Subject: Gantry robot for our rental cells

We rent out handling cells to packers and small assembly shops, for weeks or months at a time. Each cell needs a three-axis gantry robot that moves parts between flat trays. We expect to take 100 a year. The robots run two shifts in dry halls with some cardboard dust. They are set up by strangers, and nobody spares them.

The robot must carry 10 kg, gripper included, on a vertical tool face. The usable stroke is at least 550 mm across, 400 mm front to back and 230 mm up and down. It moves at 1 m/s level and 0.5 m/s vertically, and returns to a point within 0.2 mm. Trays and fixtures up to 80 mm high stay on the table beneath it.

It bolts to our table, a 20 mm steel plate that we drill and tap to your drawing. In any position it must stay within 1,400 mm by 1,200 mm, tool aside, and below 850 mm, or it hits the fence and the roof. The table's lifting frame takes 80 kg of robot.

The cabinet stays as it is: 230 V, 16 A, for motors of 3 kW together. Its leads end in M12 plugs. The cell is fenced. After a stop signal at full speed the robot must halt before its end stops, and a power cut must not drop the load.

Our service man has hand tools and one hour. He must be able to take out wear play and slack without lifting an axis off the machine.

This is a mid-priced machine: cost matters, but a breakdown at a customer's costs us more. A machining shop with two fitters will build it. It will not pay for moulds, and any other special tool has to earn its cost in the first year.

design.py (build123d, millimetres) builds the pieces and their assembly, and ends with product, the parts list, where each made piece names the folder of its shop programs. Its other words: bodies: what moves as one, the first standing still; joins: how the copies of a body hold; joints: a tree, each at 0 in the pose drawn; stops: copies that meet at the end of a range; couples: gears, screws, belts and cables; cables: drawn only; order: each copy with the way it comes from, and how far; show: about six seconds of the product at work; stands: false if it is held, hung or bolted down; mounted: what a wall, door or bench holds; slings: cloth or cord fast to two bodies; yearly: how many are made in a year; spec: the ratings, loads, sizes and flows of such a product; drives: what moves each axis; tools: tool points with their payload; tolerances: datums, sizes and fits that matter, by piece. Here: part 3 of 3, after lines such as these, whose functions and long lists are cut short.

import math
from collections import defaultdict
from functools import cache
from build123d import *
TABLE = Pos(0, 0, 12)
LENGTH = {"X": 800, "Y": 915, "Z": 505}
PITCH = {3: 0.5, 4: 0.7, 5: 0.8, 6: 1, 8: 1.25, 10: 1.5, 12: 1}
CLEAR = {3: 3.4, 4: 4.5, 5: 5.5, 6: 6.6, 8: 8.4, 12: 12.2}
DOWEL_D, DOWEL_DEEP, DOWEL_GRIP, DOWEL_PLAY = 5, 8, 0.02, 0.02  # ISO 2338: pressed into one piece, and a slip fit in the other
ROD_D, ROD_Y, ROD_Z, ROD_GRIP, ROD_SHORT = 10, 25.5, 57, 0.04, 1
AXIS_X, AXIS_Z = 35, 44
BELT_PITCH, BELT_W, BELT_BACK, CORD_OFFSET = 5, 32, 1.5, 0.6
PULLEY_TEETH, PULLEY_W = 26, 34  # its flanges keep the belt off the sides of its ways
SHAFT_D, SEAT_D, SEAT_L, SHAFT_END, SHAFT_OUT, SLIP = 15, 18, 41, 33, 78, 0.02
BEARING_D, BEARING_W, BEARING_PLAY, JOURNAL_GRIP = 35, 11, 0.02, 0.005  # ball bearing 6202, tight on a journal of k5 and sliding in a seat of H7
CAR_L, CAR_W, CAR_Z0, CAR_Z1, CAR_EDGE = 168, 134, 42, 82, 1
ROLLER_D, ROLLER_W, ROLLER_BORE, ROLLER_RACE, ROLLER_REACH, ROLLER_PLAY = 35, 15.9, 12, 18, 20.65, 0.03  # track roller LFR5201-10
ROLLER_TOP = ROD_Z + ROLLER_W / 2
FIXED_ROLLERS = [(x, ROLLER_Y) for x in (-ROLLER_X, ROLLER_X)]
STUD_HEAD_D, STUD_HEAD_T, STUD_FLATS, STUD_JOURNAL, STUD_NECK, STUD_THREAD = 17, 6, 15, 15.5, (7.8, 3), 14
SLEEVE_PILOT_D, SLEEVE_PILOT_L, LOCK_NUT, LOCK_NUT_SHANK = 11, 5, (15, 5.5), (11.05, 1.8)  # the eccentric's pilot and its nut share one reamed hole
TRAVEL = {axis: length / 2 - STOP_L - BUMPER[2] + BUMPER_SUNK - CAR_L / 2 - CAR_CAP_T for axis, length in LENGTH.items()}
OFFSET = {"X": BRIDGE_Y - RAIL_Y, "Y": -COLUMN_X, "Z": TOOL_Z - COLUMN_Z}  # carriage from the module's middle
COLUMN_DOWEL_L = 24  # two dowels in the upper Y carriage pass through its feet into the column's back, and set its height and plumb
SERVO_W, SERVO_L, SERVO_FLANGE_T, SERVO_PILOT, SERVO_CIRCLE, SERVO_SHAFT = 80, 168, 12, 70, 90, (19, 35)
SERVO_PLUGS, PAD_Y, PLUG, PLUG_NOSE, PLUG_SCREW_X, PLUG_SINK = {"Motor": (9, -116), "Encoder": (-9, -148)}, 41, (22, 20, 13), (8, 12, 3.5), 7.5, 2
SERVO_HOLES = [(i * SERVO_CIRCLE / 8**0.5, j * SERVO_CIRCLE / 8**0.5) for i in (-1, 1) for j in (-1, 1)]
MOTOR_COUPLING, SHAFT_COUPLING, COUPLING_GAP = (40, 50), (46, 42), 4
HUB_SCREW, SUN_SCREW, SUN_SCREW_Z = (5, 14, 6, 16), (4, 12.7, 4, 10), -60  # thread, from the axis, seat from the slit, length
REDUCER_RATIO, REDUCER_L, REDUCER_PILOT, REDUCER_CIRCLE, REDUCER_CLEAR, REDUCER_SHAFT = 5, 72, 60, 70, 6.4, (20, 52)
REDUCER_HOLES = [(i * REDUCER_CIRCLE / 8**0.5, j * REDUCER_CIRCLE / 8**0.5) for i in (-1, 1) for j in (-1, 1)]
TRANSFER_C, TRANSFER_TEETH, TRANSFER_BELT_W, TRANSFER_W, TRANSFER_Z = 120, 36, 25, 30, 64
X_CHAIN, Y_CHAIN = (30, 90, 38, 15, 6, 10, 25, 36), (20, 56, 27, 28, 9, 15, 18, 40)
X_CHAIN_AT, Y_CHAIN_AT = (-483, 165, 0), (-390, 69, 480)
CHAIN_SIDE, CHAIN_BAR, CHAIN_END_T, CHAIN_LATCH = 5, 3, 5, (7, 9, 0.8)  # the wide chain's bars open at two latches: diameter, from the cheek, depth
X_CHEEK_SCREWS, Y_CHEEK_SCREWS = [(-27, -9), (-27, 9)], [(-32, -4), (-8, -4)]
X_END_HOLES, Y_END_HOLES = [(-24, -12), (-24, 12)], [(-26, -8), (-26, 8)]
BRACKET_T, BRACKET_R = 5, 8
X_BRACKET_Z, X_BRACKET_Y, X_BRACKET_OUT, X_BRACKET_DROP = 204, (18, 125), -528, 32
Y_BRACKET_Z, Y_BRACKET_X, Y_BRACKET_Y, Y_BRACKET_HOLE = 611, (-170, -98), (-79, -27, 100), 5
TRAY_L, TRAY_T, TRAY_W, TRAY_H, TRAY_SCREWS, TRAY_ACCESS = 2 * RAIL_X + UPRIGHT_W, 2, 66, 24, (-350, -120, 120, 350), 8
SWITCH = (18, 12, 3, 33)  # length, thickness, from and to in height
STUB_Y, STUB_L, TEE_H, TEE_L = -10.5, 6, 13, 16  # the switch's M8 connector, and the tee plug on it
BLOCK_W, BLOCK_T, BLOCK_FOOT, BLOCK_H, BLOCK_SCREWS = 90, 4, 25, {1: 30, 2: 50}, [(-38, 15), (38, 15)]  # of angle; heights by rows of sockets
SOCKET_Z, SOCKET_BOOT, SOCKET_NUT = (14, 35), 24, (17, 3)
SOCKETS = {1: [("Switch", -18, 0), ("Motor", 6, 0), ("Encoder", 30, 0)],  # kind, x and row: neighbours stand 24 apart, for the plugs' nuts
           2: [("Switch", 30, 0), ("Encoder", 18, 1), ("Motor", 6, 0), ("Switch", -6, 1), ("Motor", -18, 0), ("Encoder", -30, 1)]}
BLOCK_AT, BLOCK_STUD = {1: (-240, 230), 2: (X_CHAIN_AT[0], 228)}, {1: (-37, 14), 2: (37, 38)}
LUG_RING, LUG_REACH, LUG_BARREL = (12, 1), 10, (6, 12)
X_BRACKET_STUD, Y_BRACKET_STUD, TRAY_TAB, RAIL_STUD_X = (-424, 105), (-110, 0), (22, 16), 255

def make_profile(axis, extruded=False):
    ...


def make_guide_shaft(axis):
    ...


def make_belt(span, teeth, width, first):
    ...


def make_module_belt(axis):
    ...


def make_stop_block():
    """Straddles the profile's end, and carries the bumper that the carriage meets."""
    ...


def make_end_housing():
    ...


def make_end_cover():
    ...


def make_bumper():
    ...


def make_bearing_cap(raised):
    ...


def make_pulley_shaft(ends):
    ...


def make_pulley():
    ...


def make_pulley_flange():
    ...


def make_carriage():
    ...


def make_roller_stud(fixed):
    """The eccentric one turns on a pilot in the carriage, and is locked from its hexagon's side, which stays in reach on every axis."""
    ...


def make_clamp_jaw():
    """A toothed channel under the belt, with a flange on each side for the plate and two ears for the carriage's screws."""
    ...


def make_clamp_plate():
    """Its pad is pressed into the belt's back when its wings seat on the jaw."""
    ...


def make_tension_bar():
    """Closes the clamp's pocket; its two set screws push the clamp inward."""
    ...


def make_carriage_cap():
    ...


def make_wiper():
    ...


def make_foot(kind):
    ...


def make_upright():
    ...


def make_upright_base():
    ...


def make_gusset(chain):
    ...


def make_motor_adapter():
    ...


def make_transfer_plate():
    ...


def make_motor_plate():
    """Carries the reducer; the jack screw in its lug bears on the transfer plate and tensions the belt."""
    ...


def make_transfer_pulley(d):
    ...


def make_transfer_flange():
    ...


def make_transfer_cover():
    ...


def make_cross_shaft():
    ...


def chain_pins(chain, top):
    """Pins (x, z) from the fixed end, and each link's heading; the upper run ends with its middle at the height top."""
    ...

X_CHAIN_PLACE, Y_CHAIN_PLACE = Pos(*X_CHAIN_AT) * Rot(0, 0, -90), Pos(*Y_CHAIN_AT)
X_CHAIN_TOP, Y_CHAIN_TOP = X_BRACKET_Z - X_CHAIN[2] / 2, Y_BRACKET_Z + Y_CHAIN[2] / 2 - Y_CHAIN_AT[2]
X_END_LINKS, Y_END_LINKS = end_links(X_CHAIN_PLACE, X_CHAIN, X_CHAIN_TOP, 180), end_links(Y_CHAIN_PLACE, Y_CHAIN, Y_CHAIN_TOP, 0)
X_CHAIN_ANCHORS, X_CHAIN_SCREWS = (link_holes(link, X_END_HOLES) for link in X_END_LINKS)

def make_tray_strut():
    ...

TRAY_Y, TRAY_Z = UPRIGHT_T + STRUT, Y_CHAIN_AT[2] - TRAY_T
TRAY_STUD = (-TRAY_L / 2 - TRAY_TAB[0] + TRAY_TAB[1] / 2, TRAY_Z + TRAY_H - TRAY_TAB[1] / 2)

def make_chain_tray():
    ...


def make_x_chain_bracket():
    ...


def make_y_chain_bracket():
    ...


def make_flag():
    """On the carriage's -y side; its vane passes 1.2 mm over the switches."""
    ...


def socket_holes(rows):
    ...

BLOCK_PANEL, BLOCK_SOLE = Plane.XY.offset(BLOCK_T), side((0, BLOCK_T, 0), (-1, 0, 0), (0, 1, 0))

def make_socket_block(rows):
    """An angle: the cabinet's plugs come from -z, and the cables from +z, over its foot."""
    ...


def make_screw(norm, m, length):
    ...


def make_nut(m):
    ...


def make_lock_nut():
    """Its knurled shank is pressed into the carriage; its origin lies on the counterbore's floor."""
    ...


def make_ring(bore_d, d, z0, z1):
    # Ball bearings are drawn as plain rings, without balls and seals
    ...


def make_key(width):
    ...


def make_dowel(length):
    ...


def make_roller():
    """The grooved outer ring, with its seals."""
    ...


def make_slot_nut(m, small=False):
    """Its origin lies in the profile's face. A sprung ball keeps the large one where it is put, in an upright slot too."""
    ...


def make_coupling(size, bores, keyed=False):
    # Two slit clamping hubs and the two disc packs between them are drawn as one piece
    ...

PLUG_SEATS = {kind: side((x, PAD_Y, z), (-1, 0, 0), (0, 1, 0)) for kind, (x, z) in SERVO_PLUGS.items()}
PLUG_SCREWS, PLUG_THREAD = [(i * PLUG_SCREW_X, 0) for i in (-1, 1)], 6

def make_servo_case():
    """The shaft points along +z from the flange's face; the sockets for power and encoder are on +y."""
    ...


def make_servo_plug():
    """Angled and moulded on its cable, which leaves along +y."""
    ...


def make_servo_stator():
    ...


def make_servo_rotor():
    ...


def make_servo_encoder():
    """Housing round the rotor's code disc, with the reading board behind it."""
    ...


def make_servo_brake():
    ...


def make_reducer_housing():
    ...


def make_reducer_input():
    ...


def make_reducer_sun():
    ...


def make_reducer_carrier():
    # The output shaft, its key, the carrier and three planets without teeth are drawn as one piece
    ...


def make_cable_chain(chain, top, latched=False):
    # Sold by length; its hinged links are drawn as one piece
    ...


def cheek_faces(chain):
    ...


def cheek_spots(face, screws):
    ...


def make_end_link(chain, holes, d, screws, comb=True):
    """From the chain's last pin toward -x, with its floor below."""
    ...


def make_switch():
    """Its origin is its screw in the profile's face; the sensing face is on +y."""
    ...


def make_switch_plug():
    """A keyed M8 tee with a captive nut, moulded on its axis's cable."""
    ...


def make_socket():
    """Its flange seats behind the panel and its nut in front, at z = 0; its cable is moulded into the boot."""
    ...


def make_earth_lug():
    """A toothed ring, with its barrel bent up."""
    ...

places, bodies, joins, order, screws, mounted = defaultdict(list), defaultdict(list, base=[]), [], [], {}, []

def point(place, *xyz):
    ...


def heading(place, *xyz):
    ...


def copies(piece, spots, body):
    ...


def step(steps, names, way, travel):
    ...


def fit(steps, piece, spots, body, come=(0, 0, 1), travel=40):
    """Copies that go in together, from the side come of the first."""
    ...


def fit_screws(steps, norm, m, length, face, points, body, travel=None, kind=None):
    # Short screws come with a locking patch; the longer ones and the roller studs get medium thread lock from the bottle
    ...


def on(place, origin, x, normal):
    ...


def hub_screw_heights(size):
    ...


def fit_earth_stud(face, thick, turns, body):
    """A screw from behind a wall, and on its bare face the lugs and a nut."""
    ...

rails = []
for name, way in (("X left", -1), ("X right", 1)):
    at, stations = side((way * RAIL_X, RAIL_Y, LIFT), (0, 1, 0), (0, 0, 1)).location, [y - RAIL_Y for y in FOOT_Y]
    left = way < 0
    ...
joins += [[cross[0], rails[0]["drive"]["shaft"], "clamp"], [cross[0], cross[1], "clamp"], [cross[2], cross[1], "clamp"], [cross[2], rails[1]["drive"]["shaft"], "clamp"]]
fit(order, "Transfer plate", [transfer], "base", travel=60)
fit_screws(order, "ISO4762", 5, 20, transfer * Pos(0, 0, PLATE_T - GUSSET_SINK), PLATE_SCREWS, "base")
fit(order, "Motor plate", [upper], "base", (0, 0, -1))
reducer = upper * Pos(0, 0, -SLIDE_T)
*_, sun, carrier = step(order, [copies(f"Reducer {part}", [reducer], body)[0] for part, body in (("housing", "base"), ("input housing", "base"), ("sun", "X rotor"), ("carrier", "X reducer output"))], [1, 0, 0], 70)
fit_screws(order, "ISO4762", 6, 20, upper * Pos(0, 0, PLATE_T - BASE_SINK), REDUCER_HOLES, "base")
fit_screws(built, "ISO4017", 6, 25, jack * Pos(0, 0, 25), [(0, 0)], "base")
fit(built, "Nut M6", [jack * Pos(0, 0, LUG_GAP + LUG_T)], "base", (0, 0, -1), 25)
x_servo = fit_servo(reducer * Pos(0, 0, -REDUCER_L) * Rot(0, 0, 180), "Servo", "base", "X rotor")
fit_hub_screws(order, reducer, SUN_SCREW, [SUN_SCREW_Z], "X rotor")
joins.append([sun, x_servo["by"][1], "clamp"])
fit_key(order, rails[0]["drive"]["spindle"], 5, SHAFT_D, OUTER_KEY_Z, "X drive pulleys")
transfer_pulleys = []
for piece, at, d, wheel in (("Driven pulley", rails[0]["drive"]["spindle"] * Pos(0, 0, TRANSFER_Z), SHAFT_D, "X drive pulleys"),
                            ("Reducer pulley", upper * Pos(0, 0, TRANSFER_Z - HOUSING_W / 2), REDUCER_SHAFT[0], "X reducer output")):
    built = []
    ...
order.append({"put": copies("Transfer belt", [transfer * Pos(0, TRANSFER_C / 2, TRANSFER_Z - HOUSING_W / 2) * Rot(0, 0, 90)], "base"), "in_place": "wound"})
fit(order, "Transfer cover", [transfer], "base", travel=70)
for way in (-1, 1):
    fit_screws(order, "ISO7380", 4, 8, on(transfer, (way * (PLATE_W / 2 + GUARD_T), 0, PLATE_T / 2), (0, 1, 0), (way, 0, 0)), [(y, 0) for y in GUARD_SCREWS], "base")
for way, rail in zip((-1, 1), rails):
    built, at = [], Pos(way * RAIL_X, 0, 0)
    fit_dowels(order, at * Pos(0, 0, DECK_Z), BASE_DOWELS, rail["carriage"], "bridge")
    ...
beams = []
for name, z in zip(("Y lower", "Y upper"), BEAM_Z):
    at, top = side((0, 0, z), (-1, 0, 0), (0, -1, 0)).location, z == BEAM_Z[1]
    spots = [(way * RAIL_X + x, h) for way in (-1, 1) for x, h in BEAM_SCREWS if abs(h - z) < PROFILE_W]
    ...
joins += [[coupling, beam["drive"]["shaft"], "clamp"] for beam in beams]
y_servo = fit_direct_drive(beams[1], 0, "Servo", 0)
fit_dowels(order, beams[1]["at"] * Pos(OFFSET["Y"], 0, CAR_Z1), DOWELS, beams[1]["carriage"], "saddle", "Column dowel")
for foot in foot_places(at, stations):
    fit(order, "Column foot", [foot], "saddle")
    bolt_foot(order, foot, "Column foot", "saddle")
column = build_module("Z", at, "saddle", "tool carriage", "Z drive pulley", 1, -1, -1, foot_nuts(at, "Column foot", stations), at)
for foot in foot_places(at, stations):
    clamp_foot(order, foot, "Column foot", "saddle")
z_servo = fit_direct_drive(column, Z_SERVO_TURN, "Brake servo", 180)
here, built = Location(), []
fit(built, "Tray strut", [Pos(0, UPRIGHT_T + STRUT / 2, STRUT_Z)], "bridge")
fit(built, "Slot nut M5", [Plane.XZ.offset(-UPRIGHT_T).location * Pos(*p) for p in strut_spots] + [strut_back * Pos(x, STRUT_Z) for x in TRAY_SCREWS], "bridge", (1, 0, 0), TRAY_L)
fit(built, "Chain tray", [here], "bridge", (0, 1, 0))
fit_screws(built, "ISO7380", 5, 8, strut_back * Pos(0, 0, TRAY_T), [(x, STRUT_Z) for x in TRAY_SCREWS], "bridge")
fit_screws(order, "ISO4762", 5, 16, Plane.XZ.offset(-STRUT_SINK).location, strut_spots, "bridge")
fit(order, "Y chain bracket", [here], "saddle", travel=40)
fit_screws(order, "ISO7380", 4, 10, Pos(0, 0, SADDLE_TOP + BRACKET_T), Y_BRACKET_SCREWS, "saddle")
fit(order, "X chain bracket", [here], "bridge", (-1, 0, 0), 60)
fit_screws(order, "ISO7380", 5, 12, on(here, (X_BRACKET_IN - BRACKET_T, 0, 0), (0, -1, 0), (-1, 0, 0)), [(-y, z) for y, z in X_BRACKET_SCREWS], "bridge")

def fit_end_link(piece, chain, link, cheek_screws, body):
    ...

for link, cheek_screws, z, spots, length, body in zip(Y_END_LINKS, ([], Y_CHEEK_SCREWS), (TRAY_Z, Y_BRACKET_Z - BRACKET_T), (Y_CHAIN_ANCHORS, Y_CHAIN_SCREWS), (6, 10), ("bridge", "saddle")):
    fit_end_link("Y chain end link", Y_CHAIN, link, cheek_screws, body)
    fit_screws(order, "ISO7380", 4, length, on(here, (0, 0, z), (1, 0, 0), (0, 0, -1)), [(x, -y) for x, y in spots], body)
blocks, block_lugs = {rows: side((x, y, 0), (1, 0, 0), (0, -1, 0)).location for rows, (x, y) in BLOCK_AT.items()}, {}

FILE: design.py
for rows, block in blocks.items():
    mounted += fit(order, ("Socket block", "Chain socket block")[rows - 1], [block], "base", (0, 1, 0), 10)
    mounted += fit_screws(order, "ISO7380", 5, 16, block * BLOCK_SOLE.location, BLOCK_SCREWS, "base", kind="Table")
    block_lugs[rows], = fit_earth_stud(block * Pos(*BLOCK_STUD[rows], BLOCK_T), BLOCK_T, [(90, -90)[rows - 1]], "base")
    mouths = [block * Pos(*p) * Rot(0, 180, 0) for p in socket_holes(rows)]
    step(order, [copies(f"{kind} socket", [mouth], "base")[0] for (kind, *_), mouth in zip(SOCKETS[rows], mouths)], heading(block, 0, 0, 1), 20)
    fit(order, "Socket nut", mouths, "base", travel=15)
mounted.append(fit_end_link("X chain fixed link", X_CHAIN, X_END_LINKS[0], X_CHEEK_SCREWS, "base"))
mounted += fit_screws(order, "ISO7380", 5, 12, Pos(0, 0, CHAIN_END_T), X_CHAIN_ANCHORS, "base", kind="Table")
fit_end_link("X chain moving link", X_CHAIN, X_END_LINKS[1], X_CHEEK_SCREWS, "bridge")
fit_screws(order, "ISO7380", 5, 10, Pos(0, 0, X_BRACKET_Z + BRACKET_T), X_CHAIN_SCREWS, "bridge")
order.append({"put": copies("Y cable chain", [Y_CHAIN_PLACE], "bridge"), "path": [[0, 0, TRAY_H + 6], [0, 120, 0]]})
fit(order, "X cable chain", [X_CHAIN_PLACE], "base", (0, -1, 0), 120)
x_lugs = fit_earth_stud(Pos(*X_BRACKET_STUD, X_BRACKET_Z + BRACKET_T), BRACKET_T, [90, -90], "bridge")
tray_lugs = fit_earth_stud(on(here, (TRAY_STUD[0], TRAY_Y + TRAY_T, TRAY_STUD[1]), (-1, 0, 0), (0, 1, 0)), TRAY_T, [-90, 90], "bridge")
y_lug, = fit_earth_stud(Pos(*Y_BRACKET_STUD, Y_BRACKET_Z), BRACKET_T, [90], "saddle")


def placed(piece, shape):
    return [TABLE * spot * shape for spot in places[piece]]


def placed_screws(name):
    return placed(name, make_screw(*screws[name]))


if __name__ == "__main__":
    assembly = Compound(children=[
        *placed("X profile", make_profile("X")),  # X profile
        *placed("X guide shaft", make_guide_shaft("X")),  # X guide shaft
        *placed("Y profile", make_profile("Y")),  # Y profile
        *placed("Y guide shaft", make_guide_shaft("Y")),  # Y guide shaft
        *placed("Z profile", make_profile("Z")),  # Z profile
        *placed("Z guide shaft", make_guide_shaft("Z")),  # Z guide shaft
        *placed("End housing", make_end_housing()),  # End housing
        *placed("Stop block", make_stop_block()),  # Stop block
        *placed("End cover", make_end_cover()),  # End cover
        *placed("Bumper", make_bumper()),  # Bumper
        *placed("Bearing cap", make_bearing_cap(False)),  # Bearing cap
        *placed("Raised bearing cap", make_bearing_cap(True)),  # Raised bearing cap
        *placed("Idler shaft", make_pulley_shaft(0)),  # Idler shaft
        *placed("Drive shaft", make_pulley_shaft(1)),  # Drive shaft
        *placed("Through shaft", make_pulley_shaft(2)),  # Through shaft
        *placed("Pulley", make_pulley()),  # Pulley
        *placed("Pulley flange", make_pulley_flange()),  # Pulley flange
        *placed("Carriage", make_carriage()),  # Carriage
        *placed("Roller stud", make_roller_stud(True)),  # Roller stud
        *placed("Eccentric sleeve", make_roller_stud(False)),  # Eccentric sleeve
        *placed("Clamp jaw", make_clamp_jaw()),  # Clamp jaw
        *placed("Clamp plate", make_clamp_plate()),  # Clamp plate
        *placed("Tension bar", make_tension_bar()),  # Tension bar
        *placed("Carriage cap", make_carriage_cap()),  # Carriage cap
        *placed("Wiper", make_wiper()),  # Wiper
        *placed("Foot", make_foot("Foot")),  # Foot
        *placed("Column foot", make_foot("Column foot")),  # Column foot
        *placed("Upright", make_upright()),  # Upright
        *placed("Upright base", make_upright_base()),  # Upright base
        *placed("Gusset", make_gusset(False)),  # Gusset
        *placed("Chain gusset", make_gusset(True)),  # Chain gusset
        *placed("Motor adapter", make_motor_adapter()),  # Motor adapter
        *placed("Transfer plate", make_transfer_plate()),  # Transfer plate
        *placed("Motor plate", make_motor_plate()),  # Motor plate
        *placed("Driven pulley", make_transfer_pulley(SHAFT_D)),  # Driven pulley
        *placed("Reducer pulley", make_transfer_pulley(REDUCER_SHAFT[0])),  # Reducer pulley
        *placed("Transfer flange", make_transfer_flange()),  # Transfer flange
        *placed("Transfer cover", make_transfer_cover()),  # Transfer cover
        *placed("Cross shaft", make_cross_shaft()),  # Cross shaft
        *placed("Tray strut", make_tray_strut()),  # Tray strut
        *placed("Chain tray", make_chain_tray()),  # Chain tray
        *placed("X chain bracket", make_x_chain_bracket()),  # X chain bracket
        *placed("Y chain bracket", make_y_chain_bracket()),  # Y chain bracket
        *placed("Flag", make_flag()),  # Flag
        *placed("Socket block", make_socket_block(1)),  # Socket block
        *placed("Chain socket block", make_socket_block(2)),  # Chain socket block
        *placed("Transfer belt", make_belt(TRANSFER_C, TRANSFER_TEETH, TRANSFER_BELT_W, 0)),  # Transfer belt
        *placed("Track roller", make_roller()),  # Track roller
        *placed("Track roller inner ring", make_ring(ROLLER_BORE, ROLLER_RACE - 0.1, 0, ROLLER_W)),  # Track roller inner ring
        *placed("Lock nut", make_lock_nut()),  # Lock nut
        *placed("Bearing inner ring", make_ring(SHAFT_D, 21.4, 0, BEARING_W)),  # Bearing inner ring
        *placed("Bearing outer ring", make_ring(21.5, BEARING_D, 0, BEARING_W)),  # Bearing outer ring
        *placed("Dowel", make_dowel(2 * DOWEL_DEEP)),  # Dowel
        *placed("Column dowel", make_dowel(COLUMN_DOWEL_L)),  # Column dowel
        *placed("Nut M5", make_nut(5)),  # Nut M5
        *placed("Nut M6", make_nut(6)),  # Nut M6
        *placed("Key 6x6", make_key(6)),  # Key 6x6
        *placed("Key 5x5", make_key(5)),  # Key 5x5
        *placed("Slot nut M6", make_slot_nut(6)),  # Slot nut M6
        *placed("Slot nut M4", make_slot_nut(4)),  # Slot nut M4
        *placed("Slot nut M5", make_slot_nut(5, small=True)),  # Slot nut M5
        *placed("Earth slot nut", make_slot_nut(5)),  # Earth slot nut
        *placed("Earth lug", make_earth_lug()),  # Earth lug
        *placed("Keyed coupling", make_coupling(SHAFT_COUPLING, (SHAFT_D, SHAFT_D), keyed=True)),  # Keyed coupling
        *placed("Shaft coupling", make_coupling(SHAFT_COUPLING, (SHAFT_D, SHAFT_D))),  # Shaft coupling
        *placed("Motor coupling", make_coupling(MOTOR_COUPLING, (SERVO_SHAFT[0], SHAFT_D))),  # Motor coupling
        *placed("Reducer housing", make_reducer_housing()),  # Reducer housing
        *placed("Reducer input housing", make_reducer_input()),  # Reducer input housing
        *placed("Reducer sun", make_reducer_sun()),  # Reducer sun
        *placed("Reducer carrier", make_reducer_carrier()),  # Reducer carrier
        *placed("X cable chain", make_cable_chain(X_CHAIN, X_CHAIN_TOP, latched=True)),  # X cable chain

        *placed("X chain fixed link", make_end_link(X_CHAIN, X_END_HOLES, CLEAR[5], X_CHEEK_SCREWS, comb=False)),  # X chain fixed link
        *placed("X chain moving link", make_end_link(X_CHAIN, X_END_HOLES, 5, X_CHEEK_SCREWS)),  # X chain moving link
        *placed("Y chain end link", make_end_link(Y_CHAIN, Y_END_HOLES, 4, Y_CHEEK_SCREWS)),  # Y chain end link
        *placed("Y cable chain", make_cable_chain(Y_CHAIN, Y_CHAIN_TOP)),  # Y cable chain
        *placed("Proximity switch", make_switch()),  # Proximity switch
        *placed("Switch plug", make_switch_plug()),  # Switch plug
        *placed("Motor plug", make_servo_plug()),  # Motor plug
        *placed("Encoder plug", make_servo_plug()),  # Encoder plug
        *placed("Socket nut", make_nut(12)),  # Socket nut
        *placed("Motor socket", make_socket()),  # Motor socket
        *placed("Encoder socket", make_socket()),  # Encoder socket
        *placed("Switch socket", make_socket()),  # Switch socket
        *placed("Brake servo brake", make_servo_brake()),  # Brake servo brake
        *placed("X belt", make_module_belt("X")),  # X belt
        *placed("Y belt", make_module_belt("Y")),  # Y belt
        *placed("Z belt", make_module_belt("Z")),  # Z belt
        *placed("Servo case", make_servo_case()),  # Servo case
        *placed("Servo stator", make_servo_stator()),  # Servo stator
        *placed("Servo rotor", make_servo_rotor()),  # Servo rotor
        *placed("Servo encoder", make_servo_encoder()),  # Servo encoder
        *placed("Servo front bearing", make_ring(20, 47, -19, -5)),  # Servo front bearing
        *placed("Servo rear bearing", make_ring(15, 35, -117, -106)),  # Servo rear bearing
        *placed("Brake servo case", make_servo_case()),  # Brake servo case
        *placed("Brake servo stator", make_servo_stator()),  # Brake servo stator
        *placed("Brake servo rotor", make_servo_rotor()),  # Brake servo rotor
        *placed("Brake servo encoder", make_servo_encoder()),  # Brake servo encoder
        *placed("Brake servo front bearing", make_ring(20, 47, -19, -5)),  # Brake servo front bearing
        *placed("Brake servo rear bearing", make_ring(15, 35, -117, -106)),  # Brake servo rear bearing
        *placed_screws("Button screw M3x16"),  # Button screw M3x16
        *placed_screws("Button screw M3x6 with thread lock"),  # Button screw M3x6 with thread lock
        *placed_screws("Button screw M4x10"),  # Button screw M4x10
        *placed_screws("Button screw M4x6 with thread lock"),  # Button screw M4x6 with thread lock
        *placed_screws("Button screw M4x8 with thread lock"),  # Button screw M4x8 with thread lock
        *placed_screws("Button screw M5x10 with thread lock"),  # Button screw M5x10 with thread lock
        *placed_screws("Button screw M5x12 with thread lock"),  # Button screw M5x12 with thread lock
        *placed_screws("Button screw M5x16"),  # Button screw M5x16
        *placed_screws("Button screw M5x8 with thread lock"),  # Button screw M5x8 with thread lock
        *placed_screws("Cap screw M4x10"),  # Cap screw M4x10
        *placed_screws("Cap screw M4x16"),  # Cap screw M4x16
        *placed_screws("Cap screw M4x20"),  # Cap screw M4x20
        *placed_screws("Cap screw M5x12 with thread lock"),  # Cap screw M5x12 with thread lock
        *placed_screws("Cap screw M5x16"),  # Cap screw M5x16
        *placed_screws("Cap screw M5x20"),  # Cap screw M5x20
        *placed_screws("Cap screw M6x16"),  # Cap screw M6x16
        *placed_screws("Cap screw M6x20"),  # Cap screw M6x20
        *placed_screws("Countersunk screw M4x16"),  # Countersunk screw M4x16
        *placed_screws("Jack screw M6x25"),  # Jack screw M6x25
        *placed_screws("Lock screw M8x35"),  # Lock screw M8x35
        *placed_screws("Set screw M5x10 with thread lock"),  # Set screw M5x10 with thread lock
        *placed_screws("Set screw M5x12 with thread lock"),  # Set screw M5x12 with thread lock
        *placed_screws("Table screw M5x12 with thread lock"),  # Table screw M5x12 with thread lock
        *placed_screws("Table screw M5x16"),  # Table screw M5x16
        *placed_screws("Table screw M6x20"),  # Table screw M6x20
    ])


# ---------------------------------------------------------------- product

BLACK, CHAMPAGNE, SILVER = "#17171a anodised aluminium", "#b8b09e anodised aluminium", "#d6d6d4 anodised aluminium"
PLATE, EXTRUDED, SHEET = "aluminium 6061-T6", "aluminium 6063-T6", "aluminium 5052-H32"
MADE = [
    (["X profile", "Y profile", "Z profile", "Tray strut"], EXTRUDED, CHAMPAGNE),
    (["X guide shaft", "Y guide shaft", "Z guide shaft", "Cross shaft"], "hardened shaft steel", "chrome"),
    (["End housing", "Stop block", "End cover", "Bearing cap", "Raised bearing cap", "Clamp jaw", "Clamp plate", "Motor adapter", "Transfer plate", "Motor plate"], PLATE, BLACK),
    (["Carriage", "Foot", "Column foot", "Socket block", "Chain socket block"], EXTRUDED, BLACK),
    (["Upright", "Upright base", "Gusset", "Chain gusset"], PLATE, SILVER),
    (["Pulley", "Pulley flange", "Driven pulley", "Reducer pulley", "Transfer flange"], PLATE, "aluminium"),
    (["Idler shaft", "Drive shaft", "Through shaft", "Roller stud", "Eccentric sleeve"], "steel C45", "steel"),
    (["Chain tray", "X chain bracket", "Y chain bracket"], SHEET, SILVER),
    (["Transfer cover"], SHEET, BLACK),
    (["Flag"], "steel DC01", "blackened steel"),
    (["Tension bar"], "steel C45", "blackened steel"),
    (["Carriage cap"], "acetal (POM)", "black plastic"),
    (["Bumper"], "rubber NBR", "black rubber"),
    (["Wiper"], "felt", "grey felt"),
]
pieces = {name: {"folder": name.lower().replace(" ", "_"), "material": material, "finish": finish} for names, material, finish in MADE for name in names}


def thread(m, start, end, male=False, pitch=None):
    return {"male": male, "d": m, "pitch": pitch or PITCH[m], "from": list(start), "to": list(end)}


def threads_in(face, points, m, depth):
    return [thread(m, *(face.from_local_coords((*p, z)) for z in (0, -depth))) for p in points]


def cheek_inserts(chain, screws):
    return [insert for face in cheek_faces(chain) for insert in threads_in(face, cheek_spots(face, screws), 4, CHAIN_SIDE)]


def inserts(chain, holes, m):
    return [thread(m, (x, y, -chain[2] / 2), (x, y, CHAIN_END_T - chain[2] / 2)) for x, y in holes]


def hub_threads(screw, heights):
    m, x, seat, length = screw
    return [thread(m, (x, -0.6, z), (x, seat - length - 1.5, z)) for z in heights]


def bought(name, material, finish, grams=None, **more):
    return {"bought": name, "material": material, "finish": finish, **({"grams": grams} if grams else {}), **more}


for axis in LENGTH:
    pieces[f"{axis} profile"]["set"] = True
pieces["Roller stud"]["threads"] = [thread(10, (0, 0, STUD_JOURNAL + STUD_NECK[1]), (0, 0, STUD_JOURNAL + STUD_THREAD), male=True)]
pieces["Carriage"]["threads"] = [thread(10, (x, y, ROLLER_TOP), (x, y, CAR_Z1)) for x, y in FIXED_ROLLERS]
pieces |= {name: {"bought": f"{norm} M{m}x{length}", "finish": "stainless steel"} for name, (norm, m, length) in screws.items()}
pieces |= {f"{axis} belt": bought(f"timing belt AT5, 32 wide, steel cords, {2 * (LENGTH[axis] + 2 * AXIS_X) + PULLEY_TEETH * BELT_PITCH} long", "TPU", "#26282c rubber") for axis in LENGTH}
pieces["Lock screw M8x35"]["finish"] = "zinc steel"  # class 10.9
SERVO = "AC servo motor 80 mm, high inertia 3.9 kg cm2, 220 V 1 kW, 4 Nm, 2500 rpm, with two plug sockets, thermal protector, 17-bit encoder"
for kind, name in (("Servo", SERVO), ("Brake servo", SERVO + " and 24 V holding brake 5 Nm")):
    pieces |= {f"{kind} case": bought(name, "aluminium", "#2a2a2c paint", 780, threads=[t for seat in PLUG_SEATS.values() for t in threads_in(seat, PLUG_SCREWS, 3, PLUG_THREAD)]),
               f"{kind} stator": bought(name, "steel", "copper", 900), f"{kind} rotor": bought(name, "steel", "steel", 1310), f"{kind} encoder": bought(name, "PBT-GF30", "green plastic", 40),
               f"{kind} front bearing": bought(name, "steel", "steel", 105), f"{kind} rear bearing": bought(name, "steel", "steel", 45)}
ROLLER = "grooved track roller LFR5201-10, double-row ball bearing, 12 x 35 x 15.9"
REDUCER, CHAIN = "planetary reducer 80 mm, 5:1, 50 Nm", "#2b2b2d plastic"
pieces |= {
    "Brake servo brake": bought(name, "steel", "blackened steel", 420),
    "Reducer housing": bought(REDUCER, "steel", "#b4b0a4 paint", 800, threads=[thread(6, (x, y, 0), (x, y, -9)) for x, y in REDUCER_HOLES]),
    "Reducer input housing": bought(REDUCER, "aluminium", "black paint", 430, threads=[thread(6, (x, y, -REDUCER_L), (x, y, 14 - REDUCER_L)) for x, y in SERVO_HOLES]),
    "Reducer sun": bought(REDUCER, "steel", "steel", 160, threads=hub_threads(SUN_SCREW, [SUN_SCREW_Z])),
    "Reducer carrier": bought(REDUCER, "steel", "steel", 350),
    "Transfer belt": bought("timing belt AT5, 25 wide, 420 long, endless", "TPU", "black rubber"),
    "Track roller": bought(ROLLER, "steel", "steel", 64),
    "Track roller inner ring": bought(ROLLER, "steel", "steel", 16),
    "Lock nut": bought("press-in nut M8 with knurled shank, hardened", "steel", "zinc steel", threads=[thread(8, (0, 0, -LOCK_NUT_SHANK[1]), (0, 0, LOCK_NUT[1]))]),
    "Nut M5": {"bought": "ISO4032 M5", "finish": "stainless steel"},
    "Nut M6": {"bought": "ISO4032 M6", "finish": "stainless steel"},
    "Bearing inner ring": {"bought": "BEARING 6202"},
    "Bearing outer ring": {"bought": "BEARING 6202"},
    "Dowel": {"bought": f"ISO2338 {DOWEL_D}x{2 * DOWEL_DEEP}"},
    "Column dowel": {"bought": f"ISO2338 {DOWEL_D}x{COLUMN_DOWEL_L}"},
    "Key 6x6": bought("parallel key DIN 6885 A 6x6x28", "steel", "steel"),
    "Key 5x5": bought("parallel key DIN 6885 A 5x5x20", "steel", "steel"),
    "Slot nut M6": bought("T-slot nut 8 with sprung ball, M6", "steel", "zinc steel", threads=[thread(6, (0, 0, -0.5), (0, 0, -7.5))]),
    "Slot nut M4": bought("T-slot nut 8 with sprung ball, M4", "steel", "zinc steel", threads=[thread(4, (0, 0, -0.5), (0, 0, -7.5))]),
    "Slot nut M5": bought("T-slot nut 6, M5", "steel", "zinc steel", threads=[thread(5, (0, 0, -0.4), (0, 0, -5.3))]),
    "Earth slot nut": bought("earthing T-slot nut 8 with sprung ball, M5, toothed to cut the anodising", "steel", "zinc steel", threads=[thread(5, (0, 0, -0.5), (0, 0, -7.5))]),
    "Earth lug": bought("toothed ring terminal M5 for 2.5 mm2 earth wire, angled", "copper", "tin", 2),
    "Keyed coupling": bought("double-disc coupling 46 x 42, clamping hubs with keyways, bores 15 and 15, 40 Nm", "aluminium", SILVER, 150, threads=hub_threads(HUB_SCREW, hub_screw_heights(SHAFT_COUPLING))),
    "Shaft coupling": bought("double-disc coupling 46 x 42, clamping hubs, bores 15 and 15, 20 Nm", "aluminium", SILVER, 150, threads=hub_threads(HUB_SCREW, hub_screw_heights(SHAFT_COUPLING))),
    "Motor coupling": bought("clamping disc coupling 40 x 50, bores 15 and 19, 12 Nm", "aluminium", SILVER, 125, threads=hub_threads(HUB_SCREW, hub_screw_heights(MOTOR_COUPLING))),
    "X cable chain": bought("cable chain 32 x 80, R70", "PA6-GF30", CHAIN),
    "Y cable chain": bought("cable chain 21 x 46, R65", "PA6-GF30", CHAIN),
    "X chain fixed link": bought("end link 32 x 80, plain holes", "PA6-GF30", CHAIN, threads=cheek_inserts(X_CHAIN, X_CHEEK_SCREWS)),
    "X chain moving link": bought("end link 32 x 80, M5 inserts", "PA6-GF30", CHAIN, threads=inserts(X_CHAIN, X_END_HOLES, 5) + cheek_inserts(X_CHAIN, X_CHEEK_SCREWS)),
    "Y chain end link": bought("end link 21 x 46, M4 inserts", "PA6-GF30", CHAIN, threads=inserts(Y_CHAIN, Y_END_HOLES, 4) + cheek_inserts(Y_CHAIN, Y_CHEEK_SCREWS)),
    "Proximity switch": bought("inductive proximity switch 24 V 10 mA, 2.5 mm, with M8 connector", "PBT-GF30", "black plastic", 12,
                               threads=[thread(8, (0, STUB_Y, SWITCH[1]), (0, STUB_Y, SWITCH[1] + STUB_L), male=True, pitch=1)]),
    "Switch plug": bought("keyed M8 tee plug, moulded on its cable, 30 V 3 A", "PBT-GF30", "black plastic", 5, threads=[thread(8, (0, 0, 0), (0, 0, STUB_L + 1), pitch=1)]),
    "Motor plug": bought("keyed servo plug, angled, moulded on its cable, 3 poles and earth, 250 V 16 A", "PBT-GF30", "black plastic", 12),
    "Encoder plug": bought("keyed servo plug, angled, moulded on its cable, 9 poles, 30 V 2 A", "PBT-GF30", "black plastic", 12),
    "Socket nut": bought("panel nut M12 x 1", "brass", "nickel", threads=[thread(12, (0, 0, 0), (0, 0, SOCKET_NUT[1]))]),
}
for kind, coding in (("Motor", "K-coded, 4 poles and earth, 630 V 16 A"), ("Encoder", "A-coded, 8 poles, 30 V 2 A"), ("Switch", "A-coded, 5 poles, 60 V 4 A")):
    pieces[f"{kind} socket"] = bought(f"rear-mounted panel socket M12 with moulded lead, {coding}", "brass", "nickel", 15, threads=[thread(12, (0, 0, -BLOCK_T), (0, 0, 12), male=True)])

# Axes. Each slide runs toward its module's driven end.
PER_MM = 360 / (PULLEY_TEETH * BELT_PITCH)
joints, couples, stops = [], [], []


def wheel_joint(name, body, at):
    joints.append({"name": name, "type": "hinge", "on": body, "moves": name, "at": point(at, 0, 0, 0), "axis": heading(at, 0, 0, 1)})


for axis, modules, mover in (("X", rails, "bridge"), ("Y", beams[::-1], "saddle"), ("Z", [column], "tool carriage")):
    first, ends = modules[0], (-TRAVEL[axis] - OFFSET[axis], TRAVEL[axis] - OFFSET[axis])
    joints.append({"name": axis, "type": "slide", "on": first["body"], "moves": mover, "at": point(first["at"], OFFSET[axis], 0, ROD_Z), "axis": heading(first["at"], 1, 0, 0), "range": list(ends)})
    stops += [{"joint": axis, "at": end, "between": [cap, first[which]["bumper"]]} for end, cap, which in zip(ends, first["caps"][::-1], ("idler", "drive"))]
    wheel_joint(first["drive"]["wheel"], first["body"], first["drive"]["axes"][1])
    couples.append({"follows": first["drive"]["wheel"], "drive": axis, "ratio": PER_MM, "between": [first["drive"]["pulley"], first["jaws"][0]], "belt": first["belt"]})
    for module in modules:
        wheel_joint(module["idler"]["wheel"], module["body"], module["idler"]["axes"][-1])
        couples.append({"follows": module["idler"]["wheel"], "drive": module["drive"]["wheel"], "between": [module["idler"]["pulley"], module["drive"]["pulley"]], "belt": module["belt"]})
        for roller in module["rollers"]:
            wheel_joint(roller["wheel"], mover, roller["at"])
            couples.append({"follows": roller["wheel"], "drive": axis, "between": [roller["ring"], module["rods"][roller["side"]]], "friction": True})
wheel_joint("X reducer output", "base", reducer)
wheel_joint("X rotor", "base", reducer)
couples += [{"follows": "X reducer output", "drive": "X drive pulleys", "between": transfer_pulleys[::-1], "belt": "Transfer belt-1"},
            {"follows": "X rotor", "drive": "X reducer output", "ratio": REDUCER_RATIO, "between": [sun, carrier], "unit": True}]

# The cabinet (left out) takes 230 V AC, 16 A, and is plugged into the two socket blocks.
# Motor rail: one drive for each servo, behind a breaker of its own, 220 V three-phase, 4.4 A rated and 13.2 A at most, by the 8 mm cables (4 x 1.5 mm2) and plugs of 16 A.
# Earth: their fourth core earths each servo's case. The cabinet's earth also comes to a stud on each socket block, and goes on by the 4 mm leads (2.5 mm2)
# to the left rail, and through both chains to the X chain's bracket, the tray and the Y chain's bracket; the anodising is masked under every lug.
# 5 V, 0.15 A an encoder: from each drive to its encoder, with the position back, by the 6 mm cables.
# 24 V, fused at 2 A: the Z brake (0.5 A, from the Z drive's brake output, by a pair of the Z encoder's cable) and the nine switches
# (10 mA each, to the controller's inputs, by one five-core 4.5 mm cable an axis, with a tee plug for each).
# Stop button and limit switches: stop category 1. The drives brake on their ramps, within 0.1 s and 50 mm, into their braking resistors; then the Z brake
# closes, and after 0.3 s the safety relay takes the torque off. If the supply or a drive fails, a normally closed relay shorts that servo's windings, and the Z brake falls in.
# At work X speeds up and slows down at 5 m/s2 at most, which its rollers bear for their life.
# Cable ties hold the cables to the end links' combs and to the brackets, and are not drawn
POWER_D, ENCODER_D, LEAD_D, EARTH_D = 8, 6, 4.5, 4


def via(body, place, at, way):
    return [body, point(place, *at), heading(place, *way)]


def run(body, *spots):
    return [via(body, here, at, way) for at, way in spots]


def along_chain(place, chain, top, across, fixed, moving):
    """From the moving end to the fixed one, on the line of the links' pins, whose length never changes."""
    pins, headings = chain_pins(chain, top)
    below, bend = chain[3:5]
    turns = [0] + [(a + b) / 2 for a, b in zip(headings, headings[1:])] + [180]
    spot = lambda k: place * Pos(pins[k][0], across, pins[k][1]) * Rot(0, -turns[k], 0)
    marks = [len(pins) - 1, below + bend + 1, below + bend, below + bend // 2, below, below - 1, 0]
    return [via(moving if k == marks[0] else fixed, spot(k), (0, 0, 0), (-1, 0, 0)) for k in marks]


def to_socket(rows, k):
    return [via("base", blocks[rows], (*socket_holes(rows)[k], SOCKET_BOOT), (0, 0, -1))]


def over_block(k, *spots):
    """Round in front of the single row of sockets, to reach one from behind."""
    x, y = BLOCK_AT[1][0] + socket_holes(1)[k][0], BLOCK_AT[1][1]
    return run("base", *spots, ((x, y - 44, 78), (0, -1, -0.35)), ((x, y - 72, 45), (0, 0, -1))) + to_socket(1, k)


def through_x_chain(across):
    lane = X_CHAIN_AT[0] + across
    return run("bridge", ((lane, 165, 240), (0, 0, -1)), ((lane, 125, X_CHAIN_TOP), (0, -1, 0))) + along_chain(X_CHAIN_PLACE, X_CHAIN, X_CHAIN_TOP, across, "base", "bridge")


def down_x_chain(k):
    return through_x_chain(socket_holes(2)[k][0]) + to_socket(2, k)


def through_y_chain(across):
    y, high, turn = Y_CHAIN_AT[1] + across, Y_CHAIN_AT[2] + Y_CHAIN_TOP, Y_BRACKET_X[0] + 22
    mouth = run("saddle", ((turn, y - 12, high + 54), (-1, 0.4, 0)), ((turn - 27, y - 2, high + 27), (0, 0.15, -1)), ((turn, y, high), (1, 0, 0)))
    return mouth + along_chain(Y_CHAIN_PLACE, Y_CHAIN, Y_CHAIN_TOP, across, "bridge", "saddle")


def down_y_chain(across, k):
    y, z = Y_CHAIN_AT[1] + across, Y_CHAIN_AT[2] + Y_CHAIN[2] / 2
    return through_y_chain(across) + run("bridge", ((-TRAY_L / 2 - 12, y, z), (-1, 0, 0)), ((-476 + across / 2, y + 8, z - 45), (0, 0.3, -1))) + down_x_chain(k)


def from_plug(body, servo, kind, straight=40):
    return [via(body, servo["at"] * PLUG_SEATS[kind].location, (0, PLUG[1] / 2 + out, PLUG[2] / 2), (0, 1, 0)) for out in (0, straight)]


def at_lug(body, lug, out):
    """Leaving its barrel (out = 1) or entering it (-1)."""
    return [via(body, lug, (LUG_REACH, 0, LUG_BARREL[1]), (0, 0, out))]


def at_tee(module, k, end, way):
    return [via(module["body"], module["switches"][k], (end * TEE_L / 2, STUB_Y, SWITCH[1] + TEE_H), (way, 0, 0))]


ways = [
    (POWER_D, from_plug("base", x_servo, "Motor", 15) + over_block(1, ((-256, 285, 114), (0, -1, -0.4)))),
    (ENCODER_D, from_plug("base", x_servo, "Encoder", 15) + over_block(2, ((-220, 272, 114), (0, -1, -0.4)))),
    (LEAD_D, at_tee(rails[0], 2, 1, 1) + run("base", ((-282, 150, 17), (0.7, 1, 0))) + to_socket(1, 0)),
    (POWER_D, from_plug("bridge", y_servo, "Motor") + run("bridge", ((-512, 24, 560), (-0.3, 0.3, -1)), ((-541, 42, 450), (-0.1, 0, -1)), ((-526, 95, 335), (0.25, 0.7, -1))) + down_x_chain(4)),
    (ENCODER_D, from_plug("bridge", y_servo, "Encoder") + run("bridge", ((-490, 24, 560), (0, 0.25, -1)), ((-502, 44, 430), (-0.1, 0.15, -1)), ((-522, 90, 300), (0, 1, -0.6))) + down_x_chain(5)),
    (LEAD_D, at_tee(beams[0], 0, -1, -1) + run("bridge", ((-450, 14, 222), (-0.5, 1, 0)), ((-470, 60, 230), (-0.3, 1, 0.25)), ((-489, 140, 266), (0, 1, 0))) + down_x_chain(3)),
    (POWER_D, from_plug("saddle", z_servo, "Motor") + run("saddle", ((-42, -84, 756), (-1, 0.6, -0.2)), ((-100, -20, 710), (-0.7, 1, -0.6))) + down_y_chain(-9, 2)),
    (ENCODER_D, from_plug("saddle", z_servo, "Encoder") + run("saddle", ((-20, -76, 742), (-1, 0.5, -0.1)), ((-90, -5, 700), (-0.7, 1, -0.5))) + down_y_chain(2, 1)),
    (LEAD_D, at_tee(column, 2, 1, 1) + run("saddle", ((-103, -100, 570), (0, 0.1, 1)), ((-100, -40, 655), (0, 1, 0.4)), ((-105, 40, 676), (-0.4, 1, 0))) + down_y_chain(12, 0)),
    (EARTH_D, at_lug("base", rail_lug, 1) + run("base", ((-289, 163, 22), (0.5, 1, 0))) + at_lug("base", block_lugs[1], -1)),
    (EARTH_D, at_lug("bridge", x_lugs[0], 1) + run("bridge", ((-435, 140, 264), (-0.4, 1, 0))) + through_x_chain(BLOCK_STUD[2][0] - 1) + at_lug("base", block_lugs[2], -1)),
    (EARTH_D, at_lug("bridge", tray_lugs[0], 1) + run("bridge", ((-443, 74, 455), (0, 0.15, -1))) + at_lug("bridge", x_lugs[1], -1)),
    (EARTH_D, at_lug("saddle", y_lug, 1) + through_y_chain(-18) + run("bridge", ((-428, 66, 505), (-1, 0.1, 0))) + at_lug("bridge", tray_lugs[1], -1)),
] + [(LEAD_D, at_tee(module, k, 1, 1) + at_tee(module, k + 1, -1, 1)) for module in (rails[0], beams[0], column) for k in (0, 1)]
cables = [{"d": d, "finish": "black rubber", "through": through} for d, through in ways]

product = {
    "name": "Three-axis belt-driven gantry robot",
    "yearly": 100,
    "pieces": pieces,
    "bodies": dict(bodies),
    "joins": joins,
    "joints": joints,
    "stops": stops,
    "couples": couples,
    # Y and Z: 4 Nm on a pulley of 20.7 mm radius. With the payload Y has 29 times its rotor's inertia, and Z hangs on 60% of its torque and on half of its brake's.
    # The drives limit the peak torque to what the belts and couplings bear.
    "drives": [{"joint": "X", "by": x_servo["by"], "rated": 550, "peak": 1180, "speed": 1000},
               {"joint": "Y", "by": y_servo["by"], "rated": 190, "peak": 450, "speed": 1000},
               {"joint": "Z", "by": z_servo["by"], "rated": 190, "peak": 450, "speed": 500, "brake": True}],
    "tools": [{"on": column["carriage"], "at": point(column["at"], OFFSET["Z"], 0, CAR_Z1), "payload_kg": 10}],
    "slings": [["X cable chain-1", "base", "bridge"], ["Y cable chain-1", "bridge", "saddle"]],
    "cables": cables,
    "order": order,
    "show": [{"move": {"Z": 200}, "seconds": 0.7}, {"move": {"X": -240, "Y": -260}, "seconds": 1.3}, {"move": {"Z": -15}, "seconds": 0.8}, {"move": {"Z": 200}, "seconds": 0.8},
             {"move": {"X": 30, "Y": 120}, "seconds": 1.3}, {"move": {"Z": -15}, "seconds": 0.8}, {"move": {"X": 0, "Y": 0, "Z": 0}, "seconds": 0.7}],
    # The pulley shafts' journals are ground: js5 on the size as drawn is 15 k5.
    "tolerances": {f"{kind} shaft": {"features": [{"at": [(SHAFT_D + JOURNAL_GRIP) / 2, 0, way * (SEAT_L + BEARING_W) / 2], "size": "js5", "ra": 0.8} for way in (-1, 1)]}
                   for kind in ("Idler", "Drive", "Through")},
    "stands": False,
    "mounted": mounted,
    "spec": {"grams": 61000, "volts": 230, "watts": 3000},  # the mass is an estimate, from modules of this size
}
